We supply robots to builders of welding cells, who set them between two jigs and sell the cell complete. We need a five-axis arc-welding robot for small steel frames, 400 a year, to run from our present control cabinet.

1. Carry 6 kg at the tool flange, with its centre of mass up to 100 mm ahead of the flange and 100 mm aside, in two-shift welding.
2. Reach at least 1,000 mm level from the swing axis to the wrist centre, and swing through at least 300°.
3. Speeds: swing 110°/s, lower arm 75°/s, upper arm 95°/s, wrist bend 140°/s, wrist turn 235°/s. Bend and turn must reach theirs together with the arms still.
4. Return to a taught point within 0.3 mm.
5. Weigh no more than 175 kg with torch and hose support. The base must stand within 700 × 500 mm.
6. Fit our customers' floor plates: three M16 threads, one 240 mm ahead of the swing axis and two 290 mm behind it, 135 mm to each side.
7. Tool flange to ISO 9409-1-40-4-M6. The torch is bought with its own breakaway mount, 32 mm in diameter, and an 18 mm hose. No welding current may pass through the robot.
8. The cabinet gives each motor 160 V three-phase at 2.8 A, with short peaks of 7.8 A and a current limit for each axis, and 24 V for brakes. It supplies position sensing with 12 V and reads it over RS-485.
9. Live with spatter, grinding dust and fume.
10. Hold every axis when power fails, and let each be released by hand. A swing that overruns at full speed and load must stop without lasting damage.
11. Any motor must be changeable with the robot bolted down.
12. Works cost of at most €11,000 without cabinet and torch.

The maker is a machine shop that buys in its raw castings. Tooling may cost €60,000 in all, and two fitters build each robot.

**Design reasoning**

**What the load asks of each axis**

Six kilograms is 59 N. Its centre lies up to 210 mm from the wrist centre, so bend needs 12.4 N m, and turn needs 59 × 0.1 = 5.9 N m. At the elbow, with everything straight, the payload gives 59 × 0.855 = 50 N m. I estimate 45 N m more for the upper arm and wrist.

I choose a 690 mm lower arm that leans 40° each way and a 670 mm upper arm. The wrist centre then reaches 690 × sin 40° + 670 = 1,113 mm.

**Keeping the elbow's load off the shoulder**

With a motor at the elbow, the shoulder would carry the payload at 1.3 m, or 76 N m, and the motor as well. Instead, both arm drives push from the body. A crank on the shoulder axis moves the upper arm's tail through a parallel rod, and both levers are 135 mm. The shoulder then feels the payload only at the elbow's overhang: 59 × 0.44 = 26 N m. With the arms' own weight I estimate 105 N m.

The crank also carries an iron counterweight of about 9 kg, some 0.27 m behind the axis. It takes off about 25 N m and leaves the elbow drive near 70 N m.

**Ball screws for the two arms**

A strain wave reducer on each arm joint would work, but one of the swing's size weighs 7.4 kg and is a costly bought part. A 20 × 5 ball screw with its nut weighs 1.4 kg. A motor of 1.4 N m gives 1.4 × 2π / 0.005 × 0.9 = 1,580 N. The lever is 102 mm at its shortest, at one end of travel, which leaves 160 N m against the 70 and 105 needed. At 3,000 rpm the nut moves at 250 mm/s, or at least 106°/s on the 135 mm lever.

Each unit rocks on two pins, with its motor below. The nut hangs in a gimbal, so no tilt reaches its balls. Its journal runs in two tapered roller bearings. Rubber bellows keep grit off the screw.

**A swing axis with room for wires**

The swing has a hollow 100:1 strain wave reducer behind a 30:48 belt, 160:1 in all. Driven directly, the reducer would give only 94 N m, and the motor would block the middle. The belt raises that to 150 N m, moves the motor aside and still allows 112°/s. The reducer is rated at 265 N m. Short peaks of 420 N m exceed that figure, so the supplier's peak rating must be confirmed.

A crossed roller bearing, 90 × 210 × 25, carries the body. A torque tube joins it to the reducer, and a picked shim makes up their difference in height.

I estimate 60 J in an overrun. A polyurethane spring takes it in 16 mm, at 7.2 kN. In the stop's tongue, 24 × 12 mm, that gives 7,200 × 34 / 1,152 = 212 MPa, and S355 yields at 355. That leaves out the drive: pushing on at 420 N m, it adds about 420 × 16 / 123 = 55 J, while the spring takes only some 76 J in its full 19 mm.

**A wrist without motors**

The motor's flange is 134 mm across and the upper arm is 132 mm wide, so motors out there would spoil access to the seam and load the elbow. Both wrist motors sit on the shoulder axis. Link rods carry their motion through the arms, two side by side in each stage. Their crank pins stand a quarter turn apart, so one always works while the other is at dead centre.

Bevel gears of 32:19 turn the flange. Their reaction falls on the bend train, which therefore needs 12.4 + 5.9 × 32/19 = 22 N m. I limit it to 33.5 N m rated and 50 N m peak. On a 21 mm throw the peak is 2,380 N in one rod. A 12 × 22 mm aluminium rod 690 mm long buckles at about 4.5 kN, and the upper arm's rods, thinned over 120 mm at the wrist, at roughly 4 kN. The eye bearings take 3.7 kN.

Steel rods would be stiffer, but in aluminium arms a 30 K rise would leave them 0.2 mm short and the pair would fight. Bonded eccentrics set each rod to its own arm.

Bend has a 100:1 reducer. Turn has 50:1, because with both axes moving its disc runs at 140 + 235 × 19/32 = 280°/s. That is 2,330 rpm at 50:1 and would be 4,660 at 100:1.

**One motor, two brakes**

All five axes share one motor, 2,000 a year, which serves the cost aim and the spares shelf. Swing, shoulder and elbow have 2.5 N m brakes, equal to 3.1 kN in a screw before friction. The wrist has 0.32 N m brakes, which hold 32 N m at the bend reducer and slip before the rods are hurt.

A button on the connector plate frees each brake. Fed by the cabinet alone, the buttons would be dead when its 24 V fails, and couldn't free someone whom the arm pins. So each robot needs a 24 V battery pack of 2.3 Ah, kept on its charger beside the cell. Its plug is to go on the robot's power socket in place of the cabinet's and feed only the buttons. It would hold an arm brake open, at 0.83 A, for over an hour. Pack, plug and charger aren't in the model yet.

**Castings chosen for the tooling money**

Ten kinds of piece are sand castings. Dies for shapes of this size would use up the tooling money, while wooden patterns suit 400 a year. Base and counterweight are grey iron, crank and nut housing ductile iron. Body, arms, parallel rod and screw yokes and blocks are A356 aluminium, to hold the mass down. They have draft and machined faces, and base, body and arms are cored. Opposite bearing seats are bored in line.

Shafts, trunnions and link discs are turned from C45 or 42CrMo4 and ground where they run. Wrist housings are milled from 6061. The motor shelf, the flat covers and most plates are cut from sheet, which needs no tools. Bearings, screws, reducers, gears, brakes and resolvers are bought.

**Wires, hose and welding current**

Loose fine-stranded wires rise through the swing axis and twist with it. No robot wire crosses the wrist, and only earth wires cross shoulder and elbow. A tube frame on the body carries the torch hose, which slides in two guides on the upper arm.

An 18 mm phenolic disc parts torch and flange. Its screw heads lie 3.4 mm below the torch bracket.

**Building and servicing it**

The base is built first, with bearing, reducer, motor and belt, and then the body. The arms follow with crank and wrist, then the trunnions from both sides, the screw units, the wrist drives and the wiring. Dowel holes are reamed to a position of 0.02 mm, so that pieces interchange.

The swing motor leaves through the connector window, 146 × 206 mm. The others are held by four screws each, and their plugs pass through the body's cable entries. Main bearing and ball nuts have grease nipples.

**Check against the brief**

1. Payload of 6 kg: met by holding torque at every axis (elbow about 70 of 160 N m, shoulder 105 of 160, bend train 22 of 33.5, turn 5.9 of 8). Acceleration at full load and two-shift life are to be tested.
2. Reach: met, 1,113 mm. Swing: met, 340°.
3. Speeds: met at 3,000 rpm, the swing by only 2%, and the wrist's with the arms still. The rods hold the tool's angle in space, so while the upper arm moves at 95°/s the same way, bend relative to it falls to 180 − 95 = 85°/s. I accept that for a light wrist.
4. Return within 0.3 mm: to be tested. Preloaded bearings and reducers without backlash serve it.
5. Mass: to be weighed, I expect about 155 kg. Base: met, 622 × 453 mm over the hatch screws.
6. Floor plate: met, three 18 mm holes on the given points.
7. Flange and torch: met, with four M6 on a 40 mm circle, a 25 mm pilot and a 32 mm torch seat. Insulation: met when clean, with 3.4 mm between screw heads and bracket and 2 mm of laminate between the flange's pin and the nearest bracket screw; with grinding dust in the gaps it is to be tested.
8. Cabinet: met at 2.8 A a motor, with a board in the body that reads the five resolvers and reports over RS-485. Its protocol has still to be matched to the cabinet's. The motors could overload rods and bevel gears, so we set the cabinet's axis limits with each robot: 5.6 A for shoulder and elbow, 1.0 A for bend and 0.94 A for turn. Before friction, the wrist's two are 50 N m at the bend reducer and 14 N m at the flange.
9. Spatter and dust: to be tested. Seals, bellows and purge air serve it.
10. Holding: met, with a brake on each axis. Before friction they hold 320 N m at the arms against 105, 32 at the bend train against 22, and 9.5 at the flange against 5.9. Hand release: met by a button for each axis while the cabinet's 24 V lasts; without it, open until the battery pack is added. Whoever is pinned needs a helper to plug the pack in and to hold the arm, which can sink when its brake opens. We'll try each pack on its robot's five brakes before delivery. Overrun: missed if the drive keeps pushing, so the cabinet must cut it before the stop, or the spring must grow; then to be tested.
11. Motor change: met, with the arm propped first, as each brake leaves with its motor.
12. Works cost and tooling: not costed. Quotes for parts, patterns and jigs, and the two fitters' hours, must be summed against €11,000 and €60,000 before release. The common motor, ball screws, sand castings and sheet parts serve these limits.

The wrist's rods have small margins at their peak: about 1.55 in the eye bearings and 1.7 against buckling. The hose also costs freedom: the wrist bends fully only with the torch turned to the hose's side, and turns fully only when straight.

design.py (build123d, millimetres) builds the pieces and their assembly, and ends with product, the parts list, where each made piece names the folder of its shop programs. Its other words: bodies: what moves as one, the first standing still; joins: how the copies of a body hold; joints: a tree, each at 0 in the pose drawn; loops: pins that close a linkage; couples: gears, screws, belts and cables; springs: their two ends; order: each copy with the way it comes from, and how far; show: about six seconds of the product at work; stands: false if it is held, hung or bolted down; mounted: what a wall, door or bench holds; yearly: how many are made in a year; spec: the ratings, loads, sizes and flows of such a product; drives: what moves each axis; tools: tool points with their payload; harnesses: wires and cables with their ends, holds and runs, cut to length; tolerances: datums, sizes and fits that matter, by piece. Part 1 of 5:

FILE: design.py
"""Five-axis arc-welding robot: ball screws at shoulder and elbow, a counterweighted parallel linkage and a rod-driven wrist."""
import math
from collections import defaultdict
from contextlib import contextmanager
from functools import cache
from typing import NamedTuple

from build123d import *


# ---------------------------------------------------------------- axes and pose
SHOULDER_Z = 700  # above the floor
LOWER_LENGTH, UPPER_LENGTH = 690, 670
FLANGE_X = 85  # wrist centre to tool flange
LEVER = 135  # crank, tail of the upper arm, lever of the lower arm
LEVER_RISE = 15  # of the lower arm's lever above square
LEAN, DROOP, BEND = 20, 10.5, 75  # lower arm from upright, upper arm below level, wrist from the upper arm
SWING_RANGE, SHOULDER_RANGE, CRANK_RANGE = 170, 40, (-25, 55)
SHOULDER_STOP, CRANK_STOPS, ELBOW_STOPS = 41.5, (-26.5, 56.5), (-46.5, 36)  # where buffers are met: lower arm, crank, and crank less lower arm
BUFFER_D, BUFFER_H = 25, 20
RIGHT, LEFT = SIDES = (-1, 1)
UNIT_X, UNIT_Y, UNIT_Z = -152, 98, 510  # where the screw units rock
DRAFT = 1.2
SLOPE = math.tan(math.radians(DRAFT))
LEAD_IN, EDGE_BREAK = 0.5, 0.3
SLIP, TIGHT, NIP = 0.04, 0.012, 0.02  # play of a pilot; interference of a bearing on its shaft, and in its housing
BOND, PUSH = 0.05, 0.01  # play of a seat that is bonded, and of a push fit or close pilot
PITCH = {3: 0.5, 4: 0.7, 5: 0.8, 6: 1, 8: 1.25, 10: 1.5, 12: 1, 16: 1.5, 25: 1.5}  # M12, M16 and M25 are the fine threads of buttons and glands
CLEAR = {3: 3.4, 4: 4.5, 5: 5.5, 6: 6.6, 8: 9, 10: 11, 16: 18}
DRILL_POINT = 140


# ---------------------------------------------------------------- features that many pieces share
def polar(r, angle, centre=(0, 0)):
    return (centre[0] + r * math.cos(math.radians(angle)), centre[1] + r * math.sin(math.radians(angle)))


def ring_of(pcd, count, start=0):
    return [polar(pcd / 2, start + 360 * k / count) for k in range(count)]


def grid(xs, ys):
    return [(x, y) for x in xs for y in ys]


def leant(points, angle):
    """A side view as it lies on a link that leans forward by this angle."""
    return [(*polar(math.hypot(x, z), math.degrees(math.atan2(z, x)) + angle), *radius) for x, z, *radius in points]


def above(z):
    return Plane.XY.offset(z)


def below(z):
    return Plane((0, 0, z), (1, 0, 0), (0, 0, -1))


def beside(side, y=0, x=0, z=0):
    """The plane that looks out to one side, y from the middle."""
    return Plane((x, side * y, z), (1, 0, 0), (0, side, 0))


def ahead(x, z=0):
    return Plane((x, 0, z), (0, 1, 0), (1, 0, 0))


def behind(x):
    return Plane((x, 0, 0), (0, -1, 0), (-1, 0, 0))


class Holes(NamedTuple):
    """Like holes, sunk from a plane that looks out of the piece. kind: drill, ream or tap. head: counterbore (d, depth). sink: countersink's diameter."""
    plane: Plane
    at: list
    d: float
    depth: float
    kind: str = "drill"
    head: tuple = ()
    sink: float = 0

    @property
    def pilot(self):
        """Diameter and depth of the drill that goes first."""
        if self.kind == "tap":
            return round(self.d - PITCH[self.d] + 0.01, 1), self.depth + 2 * PITCH[self.d]
        return (round(self.d) - 0.25, self.depth + 1) if self.kind == "ream" else (self.d, self.depth)

    def places(self, lift=0):
        return [self.plane.location * Pos(x, y, lift) for x, y in self.at]


def zero_mark(plane, at=((0, 0),), depth=1):
    """A dot on each side of a joint. In line, they give its zero within half a motor turn, and the resolver gives the rest"""
    return Holes(plane, at, 2, depth)


def buffer_tap(plane, at=((0, 0),)):
    return Holes(plane, at, 6, 12, "tap")


class Bore(NamedTuple):
    """A flat-bottomed round room, sunk from a plane that looks out of the piece. A fit has a lead-in. rough: the hole that is there before."""
    plane: Plane
    d: float
    depth: float
    fit: bool = True
    rough: float = 0

    def then(self, d, depth, fit=False):
        """The narrower bore that goes on from this one's floor."""
        return Bore(self.plane.offset(-self.depth), d, depth, fit, self.rough)


class Round(NamedTuple):
    """A turned shape along z. outside and bore read z, d, z, d, ..., z; a groove is (d, from, to)."""
    outside: tuple
    bore: tuple = ()
    grooves: tuple = ()

    def corners(self, inside=False):
        """(r, z) along the outside or the bore, with a lead-in on every edge that stands out."""
        row, out, points = (self.bore, -1, []) if inside else (self.outside, 1, [])
        if not row:
            return [(0, self.outside[0]), (0, self.outside[-1])]
        zs, rs = row[::2], [d / 2 for d in row[1::2]]
        thin = self.bore and min(self.outside[1] - self.bore[1], self.outside[-2] - self.bore[-2]) < 5
        c = 0.3 if thin else LEAD_IN
        for k, r in enumerate(rs):
            for z, way, other in ((zs[k], 1, k - 1), (zs[k + 1], -1, k + 1)):
                proud = r > 0 and (not 0 <= other < len(rs) or out * (r - rs[other]) > 1.5 * c)
                points += [(r - out * c, z), (r, z + way * c)][::way] if proud and zs[k + 1] - zs[k] > 3 * c else [(r, z)]
        return points


def spun(points):
    """The solid of revolution of an (r, z) outline."""
    with BuildPart() as solid:
        with BuildSketch(Plane.XZ):
            Polygon(*points, align=None)
        revolve(axis=Axis.Z)
    return solid.part


def turned(shape):
    with BuildPart() as solid:
        add(spun(shape.corners() + shape.corners(inside=True)[::-1]))
        for d, z0, z1 in shape.grooves:
            add(tube(d + 4, d, z0, z1), mode=Mode.SUBTRACT)
    return solid.part


def tube(d, bore, z0, z1):
    return spun([(bore / 2, z0), (d / 2, z0), (d / 2, z1), (bore / 2, z1)])


def disc(d, z0, z1, plane=Plane.XY):
    return plane.location * tube(d, 0, z0, z1)


def brick(xs, ys, zs):
    return Solid.make_box(*(abs(b - a) for a, b in (xs, ys, zs)), Plane((min(xs), min(ys), min(zs))))


def outline(points):
    """A sketch through (x, y) or (x, y, corner radius)."""
    plain = [p[:2] for p in points]
    clockwise = sum(a[0] * b[1] - b[0] * a[1] for a, b in zip(plain, plain[1:] + plain[:1])) < 0
    with BuildSketch() as sketch:
        Polygon(*plain[::-1 if clockwise else 1], align=None)
        for x, y, radius in (p for p in points if len(p) == 3):
            fillet(sketch.vertices().sort_by_distance((x, y, 0))[0], radius)
    return sketch.sketch


def oblong(xs, ys, radius):
    return [(xs[0], ys[0], radius), (xs[1], ys[0], radius), (xs[1], ys[1], radius), (xs[0], ys[1], radius)]


def both_ways(half):
    """An outline that is the same left and right, from its half with x > 0."""
    return [*half, *[(-p[0], *p[1:]) for p in half[::-1]]]


def prism(sketch, z0, z1, plane=Plane.XY):
    with BuildPart() as solid:
        extrude(plane.offset(z0) * sketch, z1 - z0, dir=plane.z_dir)
    return solid.part


def drafted(sketch, plane, up, down=0):
    """A sketch on the parting plane, drawn out to one or both sides with draft."""
    with BuildPart() as solid:
        for amount in (a for a in (up, -down) if a):
            with BuildPart(mode=Mode.PRIVATE) as half:
                extrude(sketch, abs(amount), taper=DRAFT)
            add(plane.location * (half.part if amount > 0 else half.part.mirror(Plane.XY)))
    return solid.part


def cast_section(back, front, half, radius):
    """A rounded box section whose sides lean in from the parting at x = 0."""
    near, far = half + back * SLOPE, half - front * SLOPE
    return outline([(0, -half), (front, -far, radius), (front, far, radius), (0, half), (back, near, radius), (back, -near, radius)])


def lofted(rows, plane=Plane.XY):
    """A box beam along z through rows of (z, back, front, half width, corner radius)."""
    with BuildPart() as solid:
        loft([plane.offset(z) * cast_section(*sizes) for z, *sizes in rows], ruled=True)
    return solid.part


def cut(*rooms):
    add(list(rooms), mode=Mode.SUBTRACT)


def bore(*groups):
    """Sinks named bores into the part that is being built."""
    for plane, d, depth, fit, _ in (each for group in groups for each in group.values()):
        mouth = [(d / 2, -LEAD_IN), (d / 2 + LEAD_IN, 0)] if fit else [(d / 2, 0)]
        cut(plane.location * spun([(0, -depth), (d / 2, -depth), *mouth, (0, 0)]))


def lipped(seat, lip, depth):
    return {"bearing seat": seat, "its lip": seat.then(lip, depth)}


def drill(*rows):
    """Sinks rows of holes into the part that is being built."""
    for row in rows:
        r, (d, deep) = row.d / 2, row.pilot
        points = [(0, -deep - d / 2 / math.tan(math.radians(DRILL_POINT / 2))), (d / 2, -deep)]
        points += [(d / 2, -row.depth), (r, -row.depth)] if d != row.d else []
        if row.head:
            points += [(r, -row.head[1]), (row.head[0] / 2, -row.head[1]), (row.head[0] / 2, 0)]
        else:
            points += [(r, r - row.sink / 2), (row.sink / 2, 0)] if row.sink else [(r, 0)]
        room = spun(points + [(0, 0)])
        cut(*[place * room for place in row.places()])


def drilled(shape, *rows):
    """A turned piece with its holes."""
    with BuildPart() as piece:
        add(turned(shape))
        drill(*rows)
    return piece.part


def plate(points, thickness, *rows):
    """A flat piece with its holes."""
    with BuildPart() as piece:
        extrude(outline(points), thickness)
        drill(*rows)
    return piece.part


class Key(NamedTuple):
    """A DIN 6885 A key in a shaft along z; it looks to +y."""
    shaft: float
    width: float
    length: float
    sunk: float
    z: float

    @property
    def floor(self):
        return Plane((0, self.shaft / 2 - self.sunk, self.z), (0, 0, 1), (0, 1, 0))

    @property
    def top(self):
        """From the axis to the floor of the hub's keyway."""
        return self.shaft / 2 - self.sunk + self.width + 0.3

    def in_hub(self, z0, z1):
        return brick((-self.width / 2, self.width / 2), (0, self.top), (z0, z1))


@cache
def make_key(key):
    with BuildPart() as piece:
        with BuildSketch():
            SlotOverall(key.length, key.width)
        extrude(amount=key.width)
    return piece.part


# ---------------------------------------------------------------- servo motor, the same on all five axes: z from its face to the rear
MOTOR_D, MOTOR_FLANGE, MOTOR_PILOT, MOTOR_LENGTH = 110, 134, 90, 120
STACK_Z, REAR_BEARING_Z, SHIELD_Z, HOLDER_Z, BRAKE_Z, RESOLVER_Z = 21.5, 39, 44, 48, 52, 91.3
MOTOR_BOLTS, TIE_BOLTS = ring_of(122, 4, 45), ring_of(96, 4, 45)


class Brake(NamedTuple):
    """A spring-applied brake, and the end shield that is tapped for it."""
    piece: str
    shield: str
    d: float
    length: float
    hub: float
    taps: Holes
    screw: str
    amps: float


# Each brake slips before its drive is hurt: 2.5 N m is 3500 N in a ball screw. With the reducer's friction, 0.32 N m is 46 N m at the bend axis
# (2200 N in a link rod), and 13.6 N m at the flange, whose bevel gears bear 14.
ARM_BRAKE = Brake("Brake", "End shield", 87, 36.3, 24, Holes(above(BRAKE_Z), ring_of(72, 3, 60), 4, 13, "tap"), "Screw M4x45", 0.83)
WRIST_BRAKE = Brake("Wrist brake", "Wrist end shield", 56, 31.8, 18, Holes(above(BRAKE_Z), ring_of(48, 3, 60), 3, 12, "tap"), "Screw M3x40", 0.38)
STATOR_SEAT = 85 + BOND  # bonded, as a hot aluminium housing would lose a shrink fit
LEAD_X = 36  # where the leads leave the cover
MOTOR_HOUSING = Round((-3, MOTOR_PILOT - SLIP, 0, MOTOR_FLANGE, 8, MOTOR_D, SHIELD_Z), (-3, 26, 5, 32 - NIP, 14, 81.5, STACK_Z, STATOR_SEAT, SHIELD_Z))
MOTOR_MOUNT = Holes(above(8), MOTOR_BOLTS, CLEAR[5], 9)
MOTOR_TIES = Holes(above(SHIELD_Z), TIE_BOLTS, 4, 16, "tap")
MOTOR_SHAFT = Round((-22, 11, -3, 15 + TIGHT, 14, 20, 19.5, 54, STACK_Z, 51 - BOND, 35, 20, REAR_BEARING_Z, 15 + TIGHT, 50.5, 11, 90, 10 - 2 * PUSH, 108))
DRIVE_KEY, BRAKE_KEY = Key(11, 4, 16, 2.5, -13), Key(11, 4, 16, 2.5, 61)
HOLDER_PILOT, HOLDER_TOP = 89, 94
WAVE_ROOM = 2  # the rear bearing slides against a wave washer that is squeezed from 3.6 to this: 90 N, and 73 to 107 N with the lengths at their limits
END_SHIELD = Round((REAR_BEARING_Z, 40, 41, STATOR_SEAT - SLIP, SHIELD_Z, MOTOR_D, HOLDER_Z, HOLDER_PILOT - PUSH, BRAKE_Z),
                   (REAR_BEARING_Z, 32 + PUSH, REAR_BEARING_Z + 9 + WAVE_ROOM, 25, BRAKE_Z))
SHIELD_HOLES = [Holes(above(HOLDER_Z), TIE_BOLTS, CLEAR[4], 5), Holes(above(BRAKE_Z), [(42.5, 0)], 18, 12)]
RESOLVER_HOLDER = Round((HOLDER_Z, 106.4, HOLDER_TOP, 43, RESOLVER_Z + 17), (HOLDER_Z, HOLDER_PILOT, HOLDER_TOP - 5, 37 + 2 * PUSH, RESOLVER_Z + 16, 35, RESOLVER_Z + 17))
HOLDER_HOLES = [Holes(above(HOLDER_TOP), TIE_BOLTS, CLEAR[4], HOLDER_TOP - HOLDER_Z + 0.5), Holes(above(HOLDER_TOP), ARM_BRAKE.taps.at, 9, 6)]
LEAD_WAY = oblong((34, 70), (-11, 25), 8.5)
MOTOR_EARTH = Holes(above(HOLDER_TOP), [(0, 32)], 4, 7, "tap")
TIE_SLEEVE_D, TIE_SLEEVE_WALL = 7, 1
COVER_SHEET, COVER_BEND, COVER_DEPTH = 1.5, 1.5, MOTOR_LENGTH - HOLDER_Z
MOTOR_COVER_HOLES = [Holes(below(-COVER_SHEET), TIE_BOLTS, CLEAR[4], 2), Holes(below(-COVER_SHEET), [(LEAD_X, 0)], 16.25, 2)]


def make_motor_housing():
    return drilled(MOTOR_HOUSING, MOTOR_MOUNT, MOTOR_TIES)


def make_motor_shaft():
    with BuildPart() as shaft:
        add(turned(MOTOR_SHAFT))
        cut(*[key.floor.location * make_key(key) for key in (DRIVE_KEY, BRAKE_KEY)])
    return shaft.part


def make_end_shield():
    """The brake's lining runs on its back, which is ground, dry and unbroken."""
    return drilled(END_SHIELD, *SHIELD_HOLES, ARM_BRAKE.taps)


def make_wrist_end_shield():
    return drilled(END_SHIELD, *SHIELD_HOLES, WRIST_BRAKE.taps)


def make_resolver_holder():
    """A bell over the brake, centred on the end shield."""
    with BuildPart() as holder:
        add(drilled(RESOLVER_HOLDER, *HOLDER_HOLES, MOTOR_EARTH))
        cut(prism(outline(LEAD_WAY), HOLDER_Z, HOLDER_TOP))
    return holder.part


def make_tie_sleeve():
    return tube(TIE_SLEEVE_D, TIE_SLEEVE_D - 2 * TIE_SLEEVE_WALL, 0, MOTOR_LENGTH - COVER_SHEET - HOLDER_TOP)


def make_motor_cover():
    """A cup that stands on its closed end."""
    with BuildPart() as cover:
        add(disc(MOTOR_D, -COVER_SHEET, COVER_DEPTH - COVER_SHEET))
        fillet(cover.edges().filter_by(GeomType.CIRCLE).sort_by(Axis.Z)[0], COVER_BEND + COVER_SHEET)
        offset(amount=-COVER_SHEET, openings=cover.faces().sort_by(Axis.Z)[-1])
        drill(*MOTOR_COVER_HOLES)
    return cover.part


# ---------------------------------------------------------------- base and swing drive
BASE_TOP, BASE_RIM, DRUM_R, DRUM_H, BASE_WALL = 360, 363, 220, 135, 7
REDUCER_PAD, MOTOR_PAD = 123, 62  # machined faces under the drum's roof
BELT_SPAN, BELT_PITCH, BELT_WIDTH, BELT_Z = 164.4, 5, 9, 49
MOTOR_TEETH, SWING_TEETH = 30, 48
BASE_SKIN = [(0, 0), (DRUM_R, 0), (DRUM_R - 4, DRUM_H, 16), (150, DRUM_H, 12), (115, 285, 200), (113, BASE_RIM), (0, BASE_RIM)]
DRUM_ROOM = [(0, -4), (DRUM_R - BASE_WALL, -4), (DRUM_R - BASE_WALL - 4, DRUM_H - BASE_WALL, 9), (92.2, DRUM_H - BASE_WALL)]
COLUMN_ROOM = [(0, DRUM_H), (143, DRUM_H, 6), (108, 284, 200), (106.5, BASE_TOP - 18, 8), (0, BASE_TOP - 18)]
HOOD_TOP, HOOD_KNEE = (-214, 262), (-358, 62)  # ends of the connector housing's slope, (x, z)
HOOD_SIDE = [(-88, 0), (-95, HOOD_TOP[1], 14), (*HOOD_TOP, 14), (*HOOD_KNEE, 14), (-360, 0)]
HOOD_ROOM = [(-95, -4), (-102, 255, 7), (-210.5, 255, 7), (-351, 59.5, 7), (-353, -4)]
HOOD_HALF = 104
FOOT_H = 22
FLOOR_BOLTS = Holes(above(FOOT_H), [(240, 0), (-290, 135), (-290, -135)], CLEAR[16], FOOT_H + 1, sink=CLEAR[16] + 2 * LEAD_IN)  # M16 floor bolts
FLOOR_DOWELS = Holes(above(FOOT_H), grid((232,), (-22, 22)) + grid((-250,), (-150, 150)) + grid((-165,), (-172, 172)), 8, FOOT_H + 1, sink=8 + 2 * LEAD_IN)
SOCKET_FACE = Plane(((HOOD_TOP[0] + HOOD_KNEE[0]) / 2, 0, (HOOD_TOP[1] + HOOD_KNEE[1]) / 2), (0, -1, 0), (HOOD_KNEE[1] - HOOD_TOP[1], 0, HOOD_TOP[0] - HOOD_KNEE[0]))
SOCKET_WINDOW = oblong((-73, 73), (-103, 103), 12)  # the swing motor goes in and out here, on its plate
SOCKET_SCREWS = Holes(SOCKET_FACE, grid((-80, 80), (-99, -33, 33, 99)), 5, 11, "tap")
MAIN_BEARING_SCREWS = Holes(above(BASE_TOP), ring_of(187, 12), 8, 21, "tap")
REDUCER_SCREWS = Holes(below(REDUCER_PAD), ring_of(158, 12, 15), 6, 15, "tap")
SHELF_SCREWS = Holes(below(MOTOR_PAD), grid((-140, -190), (-84, 84)), 8, 18, "tap")
BRIDGE_SCREWS = Holes(below(MOTOR_PAD), grid((0,), (-112, 112)), 6, 14, "tap")
FLOOR_PAD, FLOOR_SHEET, FLOOR_GAP = 6, 1.5, 2.5
FLOOR_PLATE_TAPS = Holes(below(FLOOR_PAD), [polar(204, side * a) for side in SIDES for a in (30, 85, 140)] + grid((-344,), (-60, 60)), 4, 10, "tap")
REDUCER_SEAT, MAIN_BEARING = 140, 210
REDUCER_BORE = Bore(below(REDUCER_PAD), REDUCER_SEAT, 13, rough=132)
MAIN_BORE = Bore(above(BASE_RIM), MAIN_BEARING + 0.15, BASE_RIM - BASE_TOP, rough=148)
COLUMN_BORES = lipped(MAIN_BORE, 160, 20)
STOP_FACE, STOP_FOOT, STOP_T, STOP_TOP = -117, 308, 12, 411
STOP_PAD = oblong((STOP_FACE - 5, -100), (-34, 34), 5)
STOP_TAPS = Holes(behind(STOP_FACE), grid((-18, 18), (323, 347)), 8, 15, "tap")
HATCH_Y, HATCH_Z = DRUM_R + 3, 62
HATCH_WINDOW = oblong((-52, 52), (-33, 33), 12)
HATCH_HALF, HATCH_TOP, HATCH_WALL = 72, 112, 9  # the pad round each hatch is cored out from behind, to an even wall
HATCH_TAPS = {s: Holes(Plane((0, s * (HATCH_Y - HATCH_Z * SLOPE), HATCH_Z), (1, 0, 0), (0, s, SLOPE)), grid((-58, 58), (-39, 39)), 4, 12, "tap") for s in SIDES}
BASE_MARK = zero_mark(beside(LEFT, 114, 0, BASE_RIM - 6), depth=2)
GREASE_ANGLE, GREASE_R, GREASE_Z = 75, 86, 351  # between two of the main bearing's screws, under the grease hole of its outer ring
GREASE_TAP = Holes(Plane(Rot(0, 0, GREASE_ANGLE) * ahead(113.5, GREASE_Z).location), [(0, 0)], 6, 8, "tap")
GREASE_WAY, GREASE_WELL = Holes(GREASE_TAP.plane, [(0, 0)], 3, 27), Holes(above(BASE_TOP), [polar(GREASE_R, GREASE_ANGLE)], 5, BASE_TOP + 3 - GREASE_Z)


def hood(side_view, half, radius):
    """The connector housing: its side view, between walls that lean in."""
    with BuildPart() as solid:
        extrude(Plane.XZ * outline(side_view), half + 1, both=True)
        extrude(Plane.YZ * outline(both_ways([(half, -5), (half - 8, 270)])), -400, mode=Mode.INTERSECT)
        walls = solid.faces().sort_by(Axis.Y)
        fillet([e for wall in (walls[0], walls[-1]) for e in wall.edges() if e.center().Z > 1], radius)
    return solid.part


@cache
def hood_skin():
    return hood(HOOD_SIDE, HOOD_HALF, 9)


def revolved(points):
    with BuildPart() as solid:
        revolve(Plane.XZ * outline(points), Axis.Z)
    return solid.part


def base_skin():
    with BuildPart() as base:
        add([revolved(BASE_SKIN), hood_skin()])
        add(drafted(outline([(200, -44), (262, -24, 18), (262, 24, 18), (200, 44)]), Plane.XY, FOOT_H))
        add(drafted(outline([(-60, -205), (-318, -158, 24), (-318, 158, 24), (-60, 205)]), Plane.XY, FOOT_H))
        add(drafted(outline(STOP_PAD), above(258), BASE_RIM - 258))
        add([drafted(outline(oblong((-HATCH_HALF, HATCH_HALF), sorted((side * 195, side * HATCH_Y)), 5)), Plane.XY, HATCH_TOP) for side in SIDES])
    return base.part


def drum_core(stock=0):
    """The room that opens downward, less the bosses that hang in it."""
    with BuildPart() as core:
        add([revolved(DRUM_ROOM + [(92, REDUCER_PAD - stock), (0, REDUCER_PAD - stock)]), hood(HOOD_ROOM, HOOD_HALF - BASE_WALL, 3)])
        for side in SIDES:
            recess = oblong((HATCH_WALL - HATCH_HALF, HATCH_HALF - HATCH_WALL), sorted((side * 190, side * (HATCH_Y - HATCH_WALL))), 5)
            add(drafted(outline(recess), above(-4), HATCH_TOP - HATCH_WALL + 4))
        for holes, top in ((BRIDGE_SCREWS, DRUM_H), (SHELF_SCREWS, 270)):
            boss = spun([(0, MOTOR_PAD - stock), (10 - stock * SLOPE, MOTOR_PAD - stock), (10 + (top - MOTOR_PAD) * SLOPE, top), (0, top)])
            cut(*[Pos(at) * boss for at in holes.at])
        web = spun([(0, MOTOR_PAD + 2), (9, MOTOR_PAD + 2), (9 + (270 - MOTOR_PAD) * SLOPE, 270), (0, 270)])  # ties each of the motor's bosses to the wall
        cut(*[Pos(x, y * 1.1) * web for x, y in SHELF_SCREWS.at])
        pad = revolved([(0, FLOOR_PAD), (12, FLOOR_PAD), (12, FLOOR_PAD + 15, 2), (0, FLOOR_PAD + 15)])
        cut(*[Pos(at) * pad for at in FLOOR_PLATE_TAPS.at])
    return core.part


def column_core():
    with BuildPart() as core:
        add(revolved(COLUMN_ROOM))
        cut(hood_skin())
    return core.part


def make_base():
    with BuildPart() as base:
        add(base_skin())
        cut(drum_core(), column_core())
        bore(COLUMN_BORES, {"reducer": REDUCER_BORE})
        cut(prism(outline(SOCKET_WINDOW), -12, 1, SOCKET_FACE), brick((STOP_FACE - 6, STOP_FACE), (-40, 40), (STOP_FOOT, BASE_RIM)))
        cut(*[prism(outline(HATCH_WINDOW), -20, 1, taps.plane) for taps in HATCH_TAPS.values()])
        drill(STOP_TAPS, *HATCH_TAPS.values(), BASE_MARK, GREASE_TAP, GREASE_WAY, GREASE_WELL)
        drill(FLOOR_BOLTS, FLOOR_DOWELS, SOCKET_SCREWS, MAIN_BEARING_SCREWS, REDUCER_SCREWS, SHELF_SCREWS, BRIDGE_SCREWS, FLOOR_PLATE_TAPS)
    return base.part


SWING_STOP = both_ways([(30, STOP_FOOT + 2, 4), (30, 360, 6), (12, 372, 8), (12, STOP_TOP, 2)])
SWING_STOP_HOLES = Holes(above(STOP_T), STOP_TAPS.at, CLEAR[8], STOP_T + 1, sink=18.2)


def make_swing_stop():
    """The collar of the body's buffer meets its tongue at 172 degrees each way."""
    return plate(SWING_STOP, STOP_T, SWING_STOP_HOLES)


def make_hatch_cover():
    """Through the two hatches the belt is checked, and the cable bridge is loosened."""
    return plate(oblong((-64, 64), (-45, 45), 6), COVER_T, Holes(above(COVER_T), HATCH_TAPS[LEFT].at, CLEAR[4], 3))


def make_floor_plate():
    """Shuts the belt and the wires in from below."""
    with BuildPart() as piece:
        with BuildSketch():
            Circle(DRUM_R - BASE_WALL - FLOOR_GAP)
            add(outline(oblong((-350, 0), [side * (HOOD_HALF - BASE_WALL - FLOOR_GAP) for side in SIDES], 6)))
            add(outline(oblong(*[[side * (half - HATCH_WALL - FLOOR_GAP) for side in SIDES] for half in (HATCH_HALF, HATCH_Y)], 3)))
        extrude(amount=FLOOR_SHEET)
        drill(Holes(above(FLOOR_SHEET), FLOOR_PLATE_TAPS.at, CLEAR[4], 2))
    return piece.part


SOCKET_SHEET = 5
POWER_AT, SIGNAL_AT, EARTH_AT = (0, -25), (35, 16), (-35, 16)
BUTTON_TAPS = Holes(above(SOCKET_SHEET), grid(range(-48, 49, 24), (45,)), 12, 8, "tap")  # a brake release for each axis, in the sector that the arm doesn't reach
POWER_SCREWS = Holes(above(SOCKET_SHEET), grid((-51.5, 51.5), (POWER_AT[1] - 16, POWER_AT[1] + 16)), 4, 7, "tap")  # heavy-duty bulkhead housing, size 16 B
SIGNAL_SCREWS = Holes(above(SOCKET_SHEET), [polar(14, 45 + 90 * k, SIGNAL_AT) for k in range(4)], 3, 7, "tap")  # M23 square flange
EARTH_SCREW = Holes(below(0), [(EARTH_AT[0], -EARTH_AT[1])], 4, 7, "tap")


def make_connector_plate():
    with BuildPart() as piece:
        add(plate(oblong((-87, 87), (-113, 113), 8), SOCKET_SHEET))
        cut(Pos(POWER_AT) * prism(outline(oblong((-43, 43), (-17.5, 17.5), 2)), 0, SOCKET_SHEET), Pos(SIGNAL_AT) * disc(20.4, 0, SOCKET_SHEET))
        drill(Holes(above(SOCKET_SHEET), SOCKET_SCREWS.at, CLEAR[5], 6), POWER_SCREWS, SIGNAL_SCREWS, EARTH_SCREW, BUTTON_TAPS)
    return piece.part


# The swing motor stands on a plate that slides on a shelf, and all is worked through the connector window, with the robot standing.
# The jack screw draws the plate back to tension the belt, and two screws clamp it; its front lies under the heads of two shoulder screws.
MOTOR_PLATE_T, SHELF_T, PLATE_EDGE, SHELF_EDGE = 5, 6, -252, -292
JACK_Y, JACK_Z, TAB_HALF, TAB_OVER, TAB_NECK = -40, 84, 10, 7, 2
MOTOR_PLATE = oblong((PLATE_EDGE, -106), (-70, 70), 3)
MOTOR_PLATE_TAPS = Holes(above(MOTOR_PLATE_T), [(x - BELT_SPAN, y) for x, y in MOTOR_BOLTS], 5, 7, "tap")
JACK_TAP = Holes(behind(PLATE_EDGE - TAB_NECK - 2 * MOTOR_PLATE_T), [(-JACK_Y, JACK_Z - MOTOR_PAD)], 6, MOTOR_PLATE_T + 2, "tap")
SHELF = oblong((SHELF_EDGE, -102), (-93, 93), 4)
JACK_HOLE = Holes(behind(SHELF_EDGE - TAB_NECK - 2 * SHELF_T), [(-JACK_Y, JACK_Z - MOTOR_PAD + SHELF_T)], CLEAR[6], SHELF_T + 1)
GUIDE_TAPS, SLIDE_TAPS = (Holes(above(SHELF_T), grid((x,), (-59, 59)), 6, SHELF_T + 2, "tap") for x in (-114, -240))
SHELF_EARTHS = {name: Holes(above(SHELF_T), [(-282, y)], 4, SHELF_T + 2, "tap") for name, y in (("column", -12), ("socket", 18), ("swing cable", 48))}


def jack_tab(hole, t):
    """Bent up from a plate's rear edge, at a radius of its thickness."""
    back, top = hole.plane.origin.X, hole.at[0][1] + TAB_OVER
    edge = back + 2 * t + TAB_NECK
    return prism(outline([(edge, 0), (back, 0, 2 * t), (back, top), (back + t, top), (back + t, t, t), (edge, t)]), -JACK_Y - TAB_HALF, -JACK_Y + TAB_HALF, Plane.XZ)


def make_motor_plate():
    with BuildPart() as piece:
        with BuildSketch():
            add(outline(MOTOR_PLATE))
            with Locations((-BELT_SPAN, 0)):
                Circle(MOTOR_PILOT / 2 + 0.2, mode=Mode.SUBTRACT)
            with Locations(*SLIDE_TAPS.at):
                SlotCenterToCenter(6, CLEAR[6], mode=Mode.SUBTRACT)
            with Locations(*[(x + 4, y) for x, y in GUIDE_TAPS.at]):
                SlotCenterToCenter(14, 8.4, mode=Mode.SUBTRACT)
        extrude(amount=MOTOR_PLATE_T)
        add(jack_tab(JACK_TAP, MOTOR_PLATE_T))
        drill(MOTOR_PLATE_TAPS, JACK_TAP)
    return piece.part


def make_motor_shelf():
    """The pulley lifts out through its large slot; the small ones clear the tips of the motor's screws. It is also the base's earth bar."""
    with BuildPart() as piece:
        with BuildSketch():
            add(outline(SHELF))
            for centres, width in (([(-BELT_SPAN, 0)], 58), (MOTOR_PLATE_TAPS.at, 8)):
                with Locations(*[(x - 7, y) for x, y in centres]):
                    SlotCenterToCenter(20, width, mode=Mode.SUBTRACT)
        extrude(amount=SHELF_T)
        add(jack_tab(JACK_HOLE, SHELF_T))
        drill(Holes(above(SHELF_T), SHELF_SCREWS.at, CLEAR[8], SHELF_T + 1), GUIDE_TAPS, SLIDE_TAPS, JACK_HOLE, *SHELF_EARTHS.values())
    return piece.part


def pitch_radius(teeth):
    return teeth * BELT_PITCH / math.tau


GROOVE_W, GROOVE_IN = 3.3, 1.1  # HTD 5M groove: width, and its centre inside the pitch circle
SWING_PULLEY = Round((0, 75.25, 20), (0, 46, 17, 64, 20))
PULLEY_SCREWS = Holes(below(0), ring_of(55, 6), CLEAR[4], 18, head=(7.5, 1))


def belt_grooves(teeth, z0, z1):
    with BuildPart() as grooves:
        with BuildSketch(above(z0)):
            with PolarLocations(pitch_radius(teeth) - GROOVE_IN + 1, teeth):
                SlotCenterToCenter(2, GROOVE_W)
        extrude(amount=z1 - z0)
    return grooves.part


GROOVE_LENGTH = 12


def make_swing_pulley():
    with BuildPart() as pulley:
        add(turned(SWING_PULLEY))
        cut(belt_grooves(SWING_TEETH, 0, GROOVE_LENGTH))
        drill(PULLEY_SCREWS)
    return pulley.part


OUTPUT_Z, TUBE_TOP, TABLE_TOP = REDUCER_PAD + 16, 382, 400
TUBE_SHIM = 1  # picked from 0.5 to 1.5 to suit the tube, whose flanges are faced parallel within 0.02 after welding
TORQUE_TUBE_D, TORQUE_TUBE_WALL, TORQUE_TUBE_LENGTH = 60, 3, TUBE_TOP - TUBE_SHIM - OUTPUT_Z - 26
TUBE_FOOT = Round((0, 104, 12), (0, 58, 2, 46, 8, TORQUE_TUBE_D + 0.3, 12))
TUBE_FOOT_HOLES = Holes(above(12), ring_of(88, 12), CLEAR[6], 13)
TUBE_HEAD = Round((-22, 82, 0), (-22, TORQUE_TUBE_D + 0.3, -18, 52, 0))  # floats in the turntable, and is bolted where it stands
TUBE_HEAD_TAPS = Holes(above(0), ring_of(68, 8, 22.5), 8, 13, "tap")
CABLE_SLEEVE = Round((-100, 42, 2, 46.1, 8, 51, 11), (-100, 36, 11))  # hangs by its collar
TURNTABLE = Round((BASE_RIM + 2, 230, TABLE_TOP))
TURNTABLE_RECESS = [(TUBE_TOP, 0, 84), (378, 84, 90 - SLIP), (385, 90 - SLIP, 132), (386, 132, 218)]  # floor, from and to diameter
TURNTABLE_HOLES = [Holes(above(TABLE_TOP), ring_of(112, 12), CLEAR[8], 16, head=(15, 8.5)), Holes(above(TABLE_TOP), TUBE_HEAD_TAPS.at, CLEAR[8], 19, head=(15, 8.5))]
BODY_BOLTS = [polar(102, base + turn) for base in (0, 180) for turn in (-40, -10, 10, 40)]
BODY_DOWELS = [polar(102, 25), polar(102, -25)]
TURNTABLE_TAPS = [Holes(above(TABLE_TOP), BODY_BOLTS, 8, 17, "tap"), Holes(above(TABLE_TOP), [(0, 0)], 25, 22, "tap"), Holes(above(TABLE_TOP), BODY_DOWELS, 8, 9, "ream")]
TURNTABLE_MARK = zero_mark(beside(LEFT, TURNTABLE.outside[1] / 2, 0, BASE_RIM + 8))


def make_torque_tube():
    return tube(TORQUE_TUBE_D, TORQUE_TUBE_D - 2 * TORQUE_TUBE_WALL, 0, TORQUE_TUBE_LENGTH)


def make_tube_foot():
    return drilled(TUBE_FOOT, TUBE_FOOT_HOLES)


def make_tube_head():
    return drilled(TUBE_HEAD, TUBE_HEAD_TAPS)


def make_tube_shim():
    with BuildPart() as shim:
        add(tube(TUBE_HEAD.outside[1], TUBE_HEAD.bore[3], 0, TUBE_SHIM))
        drill(Holes(above(TUBE_SHIM), TUBE_HEAD_TAPS.at, CLEAR[8], 2))
    return shim.part


def make_cable_sleeve():
    """Keeps the wires off the reducer's fast hollow shaft."""
    return turned(CABLE_SLEEVE)


def make_turntable():
    with BuildPart() as table:
        add(turned(TURNTABLE))
        for floor, inner, outer in TURNTABLE_RECESS:
            cut(tube(outer, inner, BASE_TOP, floor))
        drill(*TURNTABLE_HOLES, *TURNTABLE_TAPS, TURNTABLE_MARK)
    return table.part


BRIDGE_Z, BRIDGE_T, BRIDGE_TIE = 32, 3, -95
BRIDGE_POST = Round((0, 14, MOTOR_PAD - BRIDGE_Z - BRIDGE_T), (0, CLEAR[6], MOTOR_PAD - BRIDGE_Z - BRIDGE_T))
GROMMET_HOLE = 32


def make_cable_bridge():
    """Holds the wires on the swing axis, under the pulley. With its two bolts loosened it turns out of their slots, and a belt passes over it and the unplugged harness."""
    tongue = [(-26, 28, 6), (BRIDGE_TIE - 10, 16, 5), (BRIDGE_TIE - 10, -16, 5), (-26, -28, 6)]
    tie_holes = Holes(above(BRIDGE_T), grid((BRIDGE_TIE,), (-9, 9)), CLEAR[6], 5)
    with BuildSketch() as slots:
        with PolarLocations(BRIDGE_SCREWS.at[1][1], 2, 90), Locations((0, 15)):
            SlotCenterToCenter(30, CLEAR[6], rotation=90)
    with BuildPart() as bridge:
        add(plate(oblong((-26, 26), (-124, 124), 6) + tongue, BRIDGE_T, tie_holes, Holes(above(BRIDGE_T), [(0, 0)], GROMMET_HOLE, 5)))
        cut(prism(slots.sketch, 0, BRIDGE_T))
    return bridge.part


def make_bridge_post():
    return turned(BRIDGE_POST)


# ---------------------------------------------------------------- body: a box for the boards, two cheeks, and lugs for the screw units
BODY_X, BODY_Y, BODY_FLANGE_TOP, DECK_Z = 60, 125, 416, 592
CHEEK_R, CHEEK_IN, CHEEK_OUT, FRAME_PAD = 65, 100, 127, 131
BODY_FRONT = both_ways([(94, 404), (94, 432, 20), (BODY_Y, 488, 30), (BODY_Y, SHOULDER_Z), (CHEEK_IN + 2, SHOULDER_Z), (CHEEK_IN + 2, DECK_Z, 12)])  # (y, z)
BAY = both_ways([(85, BODY_FLANGE_TOP, 6), (85, 434, 20), (BODY_Y - 10, 491, 22), (BODY_Y - 10, DECK_Z - 10, 14)])
BAY_X, BAY_WINDOW = 50, oblong((-77, 77), (430, 572), 10)
LUG_R, LUG_GAP, LUG_ROOT = 18, 62, -105
BOLT_SEAT_X, BOLT_SEAT_Z = 60.5, 413
LUGS = [(48, UNIT_Y - LUG_GAP / 2 + 1.5), (UNIT_Y + LUG_GAP / 2 - 1.5, 148)]
PIVOT_PIN = 12
PIVOT_HOLES = {s: Holes(beside(s, 151, UNIT_X, UNIT_Z), [(0, 0)], PIVOT_PIN, 108, "ream") for s in SIDES}
PIVOT_LOCKS = Holes(behind(UNIT_X - LUG_R), [(s * sum(ys) / 2, UNIT_Z) for s in SIDES for ys in LUGS], 6, LUG_R, "tap")
BODY_HOLES = [Holes(below(TABLE_TOP), BODY_BOLTS, CLEAR[8], 18), Holes(below(TABLE_TOP), BODY_DOWELS, 8, 17, "ream")]
BODY_THROAT = {"throat for the gland": Bore(below(TABLE_TOP), 50, 20, False)}
GEAR_HOUSING_TAPS = {s: Holes(beside(s, CHEEK_OUT, 0, SHOULDER_Z), ring_of(114, 4, 20), 6, 15, "tap") for s in SIDES}
FRAME_BOLTS = [(-38, 616), (0, 612), (38, 616)]  # (x, z)
FRAME_TAPS = {s: Holes(beside(s, FRAME_PAD), [(x, -s * z) for x, z in FRAME_BOLTS], 8, 17, "tap") for s in SIDES}
GLAND_FACE, GLANDS = BODY_Y - 2, [(33, 564), (33, 513)]  # wrist motor's and screw motor's lead, (x, z)
GLAND_TAPS = {s: Holes(beside(s, BODY_Y), [(x, -s * z) for x, z in GLANDS], 25, 14, "tap", head=(35, 2)) for s in SIDES}  # wide enough to pass the plugs, so that a motor comes off with its lead
BODY_COVER_TAPS = Holes(ahead(BODY_X), grid((-84,), (440,)) + grid((84,), (440,)) + grid((-84, 84), (505, 576)), 4, 12, "tap")
BOARD_W, BOARD_H, BOARD_T, BOARD_Y, BOARD_Z, BOARD_PAD = 66, 120, 1.6, 40, 502, -44
BOARD_HOLES = grid((-28, 28), (-55, 55))
BOARD_TAPS = Holes(ahead(BOARD_PAD, BOARD_Z), [(s * BOARD_Y + y, z) for s in SIDES for y, z in BOARD_HOLES], 3, 8, "tap")
BAY_EARTHS = {name: Holes(ahead(BOARD_PAD, z), [(y, 0)], 4, 8, "tap") for name, y, z in (
    ("body", 42, 435), ("turn cable", 55, 567), ("shoulder cable", 14, 567), ("bend cable", -55, 567), ("elbow cable", -14, 567))}
CHEEK_EARTH = Holes(ahead(BODY_X, 640), [(113, 0)], 4, 10, "tap")
BATTERY_TAP = Holes(ahead(BOARD_PAD, 448), [(0, 0)], 4, 8, "tap")
TRUNNION_BEARING, CHEEK_SEAT, CORED = 100, 103, 88
CHEEK_BORES = {s: {"bearing seat": Bore(beside(s, CHEEK_OUT, 0, SHOULDER_Z), TRUNNION_BEARING, CHEEK_OUT - CHEEK_IN + 1, rough=CORED)} for s in SIDES}  # plain, so that one bar bores both
LIFTING_PAD = SHOULDER_Z + CHEEK_R + 12
LIFTING_TAPS = Holes(above(LIFTING_PAD), grid((0,), (-114, 114)), 10, 19, "tap")  # for two DIN 580 M10 lifting eyes, which come off once the robot stands
DECK_POSTS = {RIGHT: 86, LEFT: 52}  # their buffers stop crank and lower arm going forward: distance from the middle
DECK_BUFFERS = buffer_tap(ahead(0, DECK_Z + 15), [(side * y, 0) for side, y in DECK_POSTS.items()])


def lug(y0, y1):
    with BuildPart() as rib:
        side_view = [(-20, UNIT_Z - LUG_R - 6), (UNIT_X - LUG_R, UNIT_Z - LUG_R, 16), (UNIT_X - LUG_R, UNIT_Z + LUG_R, 16), (-20, UNIT_Z + LUG_R + 30)]
        extrude(Plane.XZ * outline([(0, UNIT_Z - LUG_R - 7), *side_view[1:3], (0, UNIT_Z + LUG_R + 30)]), 200, both=True)
        plan = [(0, y0 - 4), (-180, y0), (-180, y1), (0, y1 + 4)]
        add(prism(outline(plan), 400, 600), mode=Mode.INTERSECT)
    return rib.part


def lug_gap(side):
    return outline(oblong((-200, LUG_ROOT), [side * UNIT_Y + way * LUG_GAP / 2 for way in SIDES], 10.5))


def bolt_seat(way):
    return outline(oblong(sorted((way * BOLT_SEAT_X, way * 140)), (BOLT_SEAT_Z, BOLT_SEAT_Z + 30), 10.2))


def body_casting():
    with BuildPart() as body:
        add(drafted(outline(BODY_FRONT), Plane.YZ, BODY_X, BODY_X))
        add(revolved([(0, TABLE_TOP), (115, TABLE_TOP), (115, BODY_FLANGE_TOP - 2, 3), (0, BODY_FLANGE_TOP + 2)]))
        for side in SIDES:
            wall = drafted(outline(oblong(sorted((side * CHEEK_IN, side * 140)), (600, 800), 2)), Plane.YZ, 70, 70)
            add(disc(2 * CHEEK_R, 90, CHEEK_OUT, beside(side, 0, 0, SHOULDER_Z)) & wall)
            add(drafted(outline([(side * 110, 596), (side * (FRAME_PAD + 3), 601), (side * (FRAME_PAD + 3), 628), (side * 110, 630)]), Plane.YZ, 52, 52))
            add(drafted(outline(oblong(sorted((side * (CHEEK_IN + 2), side * (CHEEK_OUT - 1))), (LIFTING_PAD - 20, LIFTING_PAD), 2)), Plane.YZ, 14, 14))
            add(drafted(outline(oblong(sorted((side * (DECK_POSTS[side] - 14), side * 110)), (DECK_Z - 5, DECK_Z + 29), 3)), Plane.YZ, 0, 24))
            for y0, y1 in LUGS:
                add(lug(*sorted((side * y0, side * y1))))
            add(lug(*sorted((side * 116, side * 140))) & brick((-56, 0), (-150, 150), (480, 570)))  # root of the outer lug
    return body.part


def body_core():
    with BuildPart() as core:
        add(drafted(outline(BAY), Plane.YZ, BAY_X, BAY_X))
        ends = core.edges().group_by(Axis.X)
        fillet(ends[0] + ends[-1], 3)
        add(prism(outline(BAY_WINDOW), 0, BODY_X + 1, Plane.YZ))
        cut(*[place * spun([(0, -7), (8, -7), (5, 0), (0, 0)]) for row in (BOARD_TAPS, BATTERY_TAP, *BAY_EARTHS.values()) for place in row.places()])
    return core.part


def make_body():
    with BuildPart() as body:
        add(body_casting())
        cut(body_core())
        for side in SIDES:
            cut(prism(lug_gap(side), 480, 570))
            cut(prism(bolt_seat(side), -120, 120, Plane.XZ))
            cut(brick((-60, 60), (side * FRAME_PAD, side * 140), (590, 634)))
            drill(PIVOT_HOLES[side], GEAR_HOUSING_TAPS[side], FRAME_TAPS[side], GLAND_TAPS[side])
        bore(BODY_THROAT, *CHEEK_BORES.values())
        drill(*BODY_HOLES, PIVOT_LOCKS, BODY_COVER_TAPS, BOARD_TAPS, BATTERY_TAP, *BAY_EARTHS.values(), CHEEK_EARTH, LIFTING_TAPS, DECK_BUFFERS)
    return body.part


COVER_T = 2


def make_body_cover():
    return plate(oblong((-91, 91), (424, 585), 8), COVER_T, Holes(above(COVER_T), BODY_COVER_TAPS.at, CLEAR[4], 3))


def make_power_board():
    return plate(oblong((-BOARD_W / 2, BOARD_W / 2), (-BOARD_H / 2, BOARD_H / 2), 2), BOARD_T, Holes(above(BOARD_T), BOARD_HOLES, 3.2, 2))


def make_measurement_board():
    return make_power_board()


# ---------------------------------------------------------------- swing buffer on the front of the body: a collar on a sliding pin between two springs
# At 110 degrees a second, full reach and payload, links and rotors hold 60 J. One spring takes that in 16 mm, at 7.2 kN.
BUMPER_X, BUMPER_Z, BUMPER_PIN, BUMPER_PIN_LENGTH = 154, 406, 16, 236
BUMPER_D, BUMPER_LENGTH, BUMPER_HUB = 40, 62, 15  # each spring is squeezed 1 mm as fitted
BUMPER_EARS, BUMPER_STEP, BUMPER_LOW, BUMPER_TOP = (BUMPER_HUB + BUMPER_LENGTH, 100), 122, 390, BOLT_SEAT_Z + 15
STOP_BRACKET = [(x, y, r) for y, x, r in both_ways([(BUMPER_EARS[1], 68, 20), (BUMPER_EARS[1], 174, 4), (BUMPER_EARS[0], 174, 2), (BUMPER_EARS[0], 114, 11)])]
FRONT_BOLTS, REAR_BOLTS = BODY_BOLTS[:4], BODY_BOLTS[4:]
STOP_BRACKET_HOLES = [Holes(above(BUMPER_TOP), FRONT_BOLTS, CLEAR[8], 16), Holes(above(BUMPER_TOP), BODY_DOWELS, 8, 16, "ream")]
BUMPER_GUIDES = [Holes(beside(s, BUMPER_EARS[1], BUMPER_X, BUMPER_Z), [(0, 0)], BUMPER_PIN + 0.25, 24) for s in SIDES]
STOP_COLLAR = Round((-BUMPER_HUB, BUMPER_D, -5, 76, 5, BUMPER_D, BUMPER_HUB), (-BUMPER_HUB, BUMPER_PIN + SLIP, BUMPER_HUB))
STOP_COLLAR_TAP = Holes(ahead(BUMPER_D / 2, 10), [(0, 0)], 6, 15, "tap")


def make_stop_bracket():
    """It shares the body's four front bolts and its two dowels."""
    with BuildPart() as bracket:
        add(prism(outline(STOP_BRACKET), BUMPER_LOW, BUMPER_TOP))
        cut(brick((0, BUMPER_STEP), (-BUMPER_EARS[1], BUMPER_EARS[1]), (BUMPER_LOW, BOLT_SEAT_Z)))
        drill(*STOP_BRACKET_HOLES, *BUMPER_GUIDES)
    return bracket.part


def make_stop_collar():
    return drilled(STOP_COLLAR, STOP_COLLAR_TAP)


# ---------------------------------------------------------------- screw units: z along the screw from the pivot
def nut_reach(rise):
    """From the pivot to the nut's journal, with its lever this far above level."""
    return math.dist(polar(LEVER, 180 - rise, (0, SHOULDER_Z)), (UNIT_X, UNIT_Z))


BLOCK_HALF, BLOCK_TOP, YOKE_FACE, YOKE_TOP, BEAM_HALF = 28, 30, -51, 442, 25
PIVOT_FACE, PIVOT_BOSS = 30, 26  # both bosses are milled in one set-up
BEAM_FACE, BEAM_FOOT = -38, -36  # the beam is bolted to the block, as the two together are too tall to stand on the mill
BEAM = [(-78, BEAM_FOOT), (BEAM_FACE + 3, BEAM_FOOT), (BEAM_FACE + 3, BLOCK_TOP), (-40, BLOCK_TOP + 5), (-40, YOKE_TOP + 3), (-58, YOKE_TOP + 3), (-78, YOKE_TOP - 30, 14)]
BLOCK = [(BEAM_FACE - 3, YOKE_FACE + 8), (32, YOKE_FACE + 8), (32, BLOCK_TOP + 3, 8), (BEAM_FACE - 3, BLOCK_TOP + 3)]
BEAM_BOLTS, BEAM_PINS = grid((-15, 15), (-24, 18)), grid((0,), (-24, 18))
BEAM_HOLES, BEAM_DOWELS = Holes(behind(BEAM[0][0]), BEAM_BOLTS, CLEAR[6], 41, head=(11, 7)), Holes(ahead(BEAM_FACE), BEAM_PINS, 6, 8, "ream")

BLOCK_TAPS, BLOCK_DOWELS = Holes(behind(BEAM_FACE), BEAM_BOLTS, 6, 15, "tap"), Holes(behind(BEAM_FACE), BEAM_PINS, 6, 8, "ream")
COUPLING_HUB, COUPLING_GAP, COUPLING_Z = 11, 12, YOKE_FACE + 11
SCREW_FOOT = COUPLING_Z + COUPLING_HUB + COUPLING_GAP
KEY_WAY_IN = Holes(ahead(32, SCREW_FOOT + COUPLING_HUB / 2), [(0, 0)], 8, 18)  # to the coupling's set screw; the bearing sleeve shuts it
NUT_MARK_Z = -25
YOKE_MARKS = [zero_mark(beside(s, BEAM_HALF, -48, round(nut_reach(LEVER_RISE)) + NUT_MARK_Z)) for s in SIDES]  # lower arm upright, upper arm 15 degrees down
BELLOWS_CUFF, CUFF_LENGTH, THRUST_Z = 38, 7, 24  # each cuff is clamped on a spigot of this size
YOKE_MOTOR_TAPS = Holes(below(YOKE_FACE), MOTOR_BOLTS, 5, 14, "tap")
YOKE_CAP_TAPS = Holes(above(YOKE_TOP), grid((-50,), (-14, 14)), 6, 17, "tap")
YOKE_CAP_DOWEL = Holes(above(YOKE_TOP), [(-50, 0)], 6, 11)  # reamed to its floor
YOKE_BUSHES = {s: Holes(beside(s, PIVOT_FACE), [(0, 0)], 14, 15, "ream") for s in SIDES}
YOKE_PILOT = Bore(below(YOKE_FACE), MOTOR_PILOT, 3.2, rough=25)
THRUST_SEAT = YOKE_PILOT.then(35 - NIP, THRUST_Z - YOKE_FACE - YOKE_PILOT.depth, True)
YOKE_BORES = {"motor's pilot": YOKE_PILOT, **lipped(THRUST_SEAT, 28, BLOCK_TOP + 1 - THRUST_Z)}


def yoke_casting():
    with BuildPart() as yoke:
        add(drafted(outline(BEAM), Plane.XZ, BEAM_HALF, BEAM_HALF))
        flanks = yoke.faces().sort_by(Axis.Y)
        fillet([e for flank in (flanks[0], flanks[-1]) for e in flank.edges() if BEAM_FOOT + 2 < e.center().Z < YOKE_TOP - 2], 4)
    return yoke.part


def make_screw_yoke():
    with BuildPart() as yoke:
        add(yoke_casting())
        cut(disc(200, YOKE_TOP, YOKE_TOP + 4), brick((BEAM_FACE, 0), (-BEAM_HALF, BEAM_HALF), (YOKE_FACE, YOKE_TOP)))
        drill(BEAM_HOLES, BEAM_DOWELS, YOKE_CAP_TAPS, YOKE_CAP_DOWEL, *YOKE_MARKS)
    return yoke.part


def block_casting(stock=0):
    with BuildPart() as block:
        add(drafted(outline(BLOCK), Plane.XZ, BLOCK_HALF, BLOCK_HALF))
        boss = spun([(0, BLOCK_HALF - 1), (PIVOT_BOSS / 2 + 1, BLOCK_HALF - 1), (PIVOT_BOSS / 2 - stock / 3, PIVOT_FACE + stock), (0, PIVOT_FACE + stock)])
        add([beside(side).location * boss for side in SIDES])
        back = drafted(outline(oblong((-70, 70), (YOKE_FACE - 10, YOKE_FACE + 12), 2)), Plane.XZ, 70, 70)
        add(disc(MOTOR_FLANGE, YOKE_FACE, 0) & back)
    return block.part


def make_screw_block():
    """It takes the screw's thrust to the pivots."""
    with BuildPart() as block:
        add(block_casting())
        cut(disc(200, BLOCK_TOP, BLOCK_TOP + 4), brick((BEAM_FACE - 4, BEAM_FACE), (-PIVOT_FACE, PIVOT_FACE), (BEAM_FOOT - 2, BLOCK_TOP)))
        bore(YOKE_BORES)
        drill(YOKE_MOTOR_TAPS, *YOKE_BUSHES.values(), KEY_WAY_IN, BLOCK_TAPS, BLOCK_DOWELS)
    return block.part


def spigot(plane):
    """For a cuff of the bellows."""
    r = BELLOWS_CUFF / 2
    return plane.location * spun([(0, 0), (r, 0), (r, CUFF_LENGTH - LEAD_IN), (r - LEAD_IN, CUFF_LENGTH), (0, CUFF_LENGTH)])


CAP_T = 18
SCREW_CAP = [(-59, -24, 4), (25, -24, 23), (25, 24, 23), (-59, 24, 4)]
CAP_STEP = (-32, 9)  # the bolted end is thinner: from x, thickness
CAP_HOLES = [Holes(above(CAP_STEP[1]), YOKE_CAP_TAPS.at, CLEAR[6], 10), Holes(below(0), YOKE_CAP_DOWEL.at, 6, 10, "ream")]
CAP_BORES = {"bearing seat": Bore(below(-CUFF_LENGTH), 32 + PUSH, CUFF_LENGTH + 15)}  # the bearing slides as the screw warms


def make_screw_cap():
    with BuildPart() as cap:
        extrude(outline(SCREW_CAP), CAP_T)
        add(spigot(below(0)))
        cut(brick((-60, CAP_STEP[0]), (-25, 25), (CAP_STEP[1], CAP_T)))
        bore(CAP_BORES)
        drill(*CAP_HOLES)
    return cap.part


NUT_LOW, NUT_FACE, NUT_CAP_T = -30, 80, 8
NUT_BODY = [(NUT_LOW, -31, 31, 27, 6), (-21, -31, 31, 27, 6), (-18, -25, 25, 25, 7), (57, -25, 25, 25, 7), (60, -31, 31, 27, 6), (NUT_FACE, -31, 31, 27, 6)]
JOURNAL_FACE, JOURNAL_INNER = 67, 11  # outer and inner face of crank and lever, from the middle
# Each journal is pushed by hand through two tapered roller bearings, back to back; at the peak the nearer bears 5.2 kN of its 32.5.
CUP_SEATS, CUP_WIDTH, CONE_WIDTH = (25, 55), 11.5, 15
JOURNAL_SHIM = 0.5  # picked so that the nut stands in line with its screw
JOURNAL_SHOULDER, JOURNAL_END = UNIT_Y - CUP_SEATS[1] - CONE_WIDTH - JOURNAL_SHIM, UNIT_Y - CUP_SEATS[0] + CONE_WIDTH
JOURNAL = Round((20, 33, JOURNAL_SHOULDER, 25 - PUSH, JOURNAL_END - 0.5))
JOURNAL_TAP = Holes(beside(LEFT, JOURNAL.outside[-1]), [(0, 0)], 6, 14, "tap")
NUT_TAPS = Holes(above(NUT_FACE), grid((-24, 24), (-18, 18)), 5, 12, "tap")
NUT_WAY = Holes(below(NUT_LOW - CUFF_LENGTH), [(0, 0)], 24, NUT_FACE - NUT_LOW + CUFF_LENGTH)
GIMBAL_Z, NUT_COLLAR = 70, 45  # the nut rocks on two pins square to the journal, so no tilt reaches its balls
GIMBAL_HOLES = Holes(ahead(31, GIMBAL_Z), [(0, 0)], 8, 63, "ream")
GIMBAL_LOCKS = Holes(above(NUT_FACE), grid((-27, 27), (0,)), 4, 8, "tap")  # a set screw under the cap locks each pin
COLLAR_ROOM = Bore(above(NUT_FACE), NUT_COLLAR + 0.2, 19, rough=NUT_WAY.d)
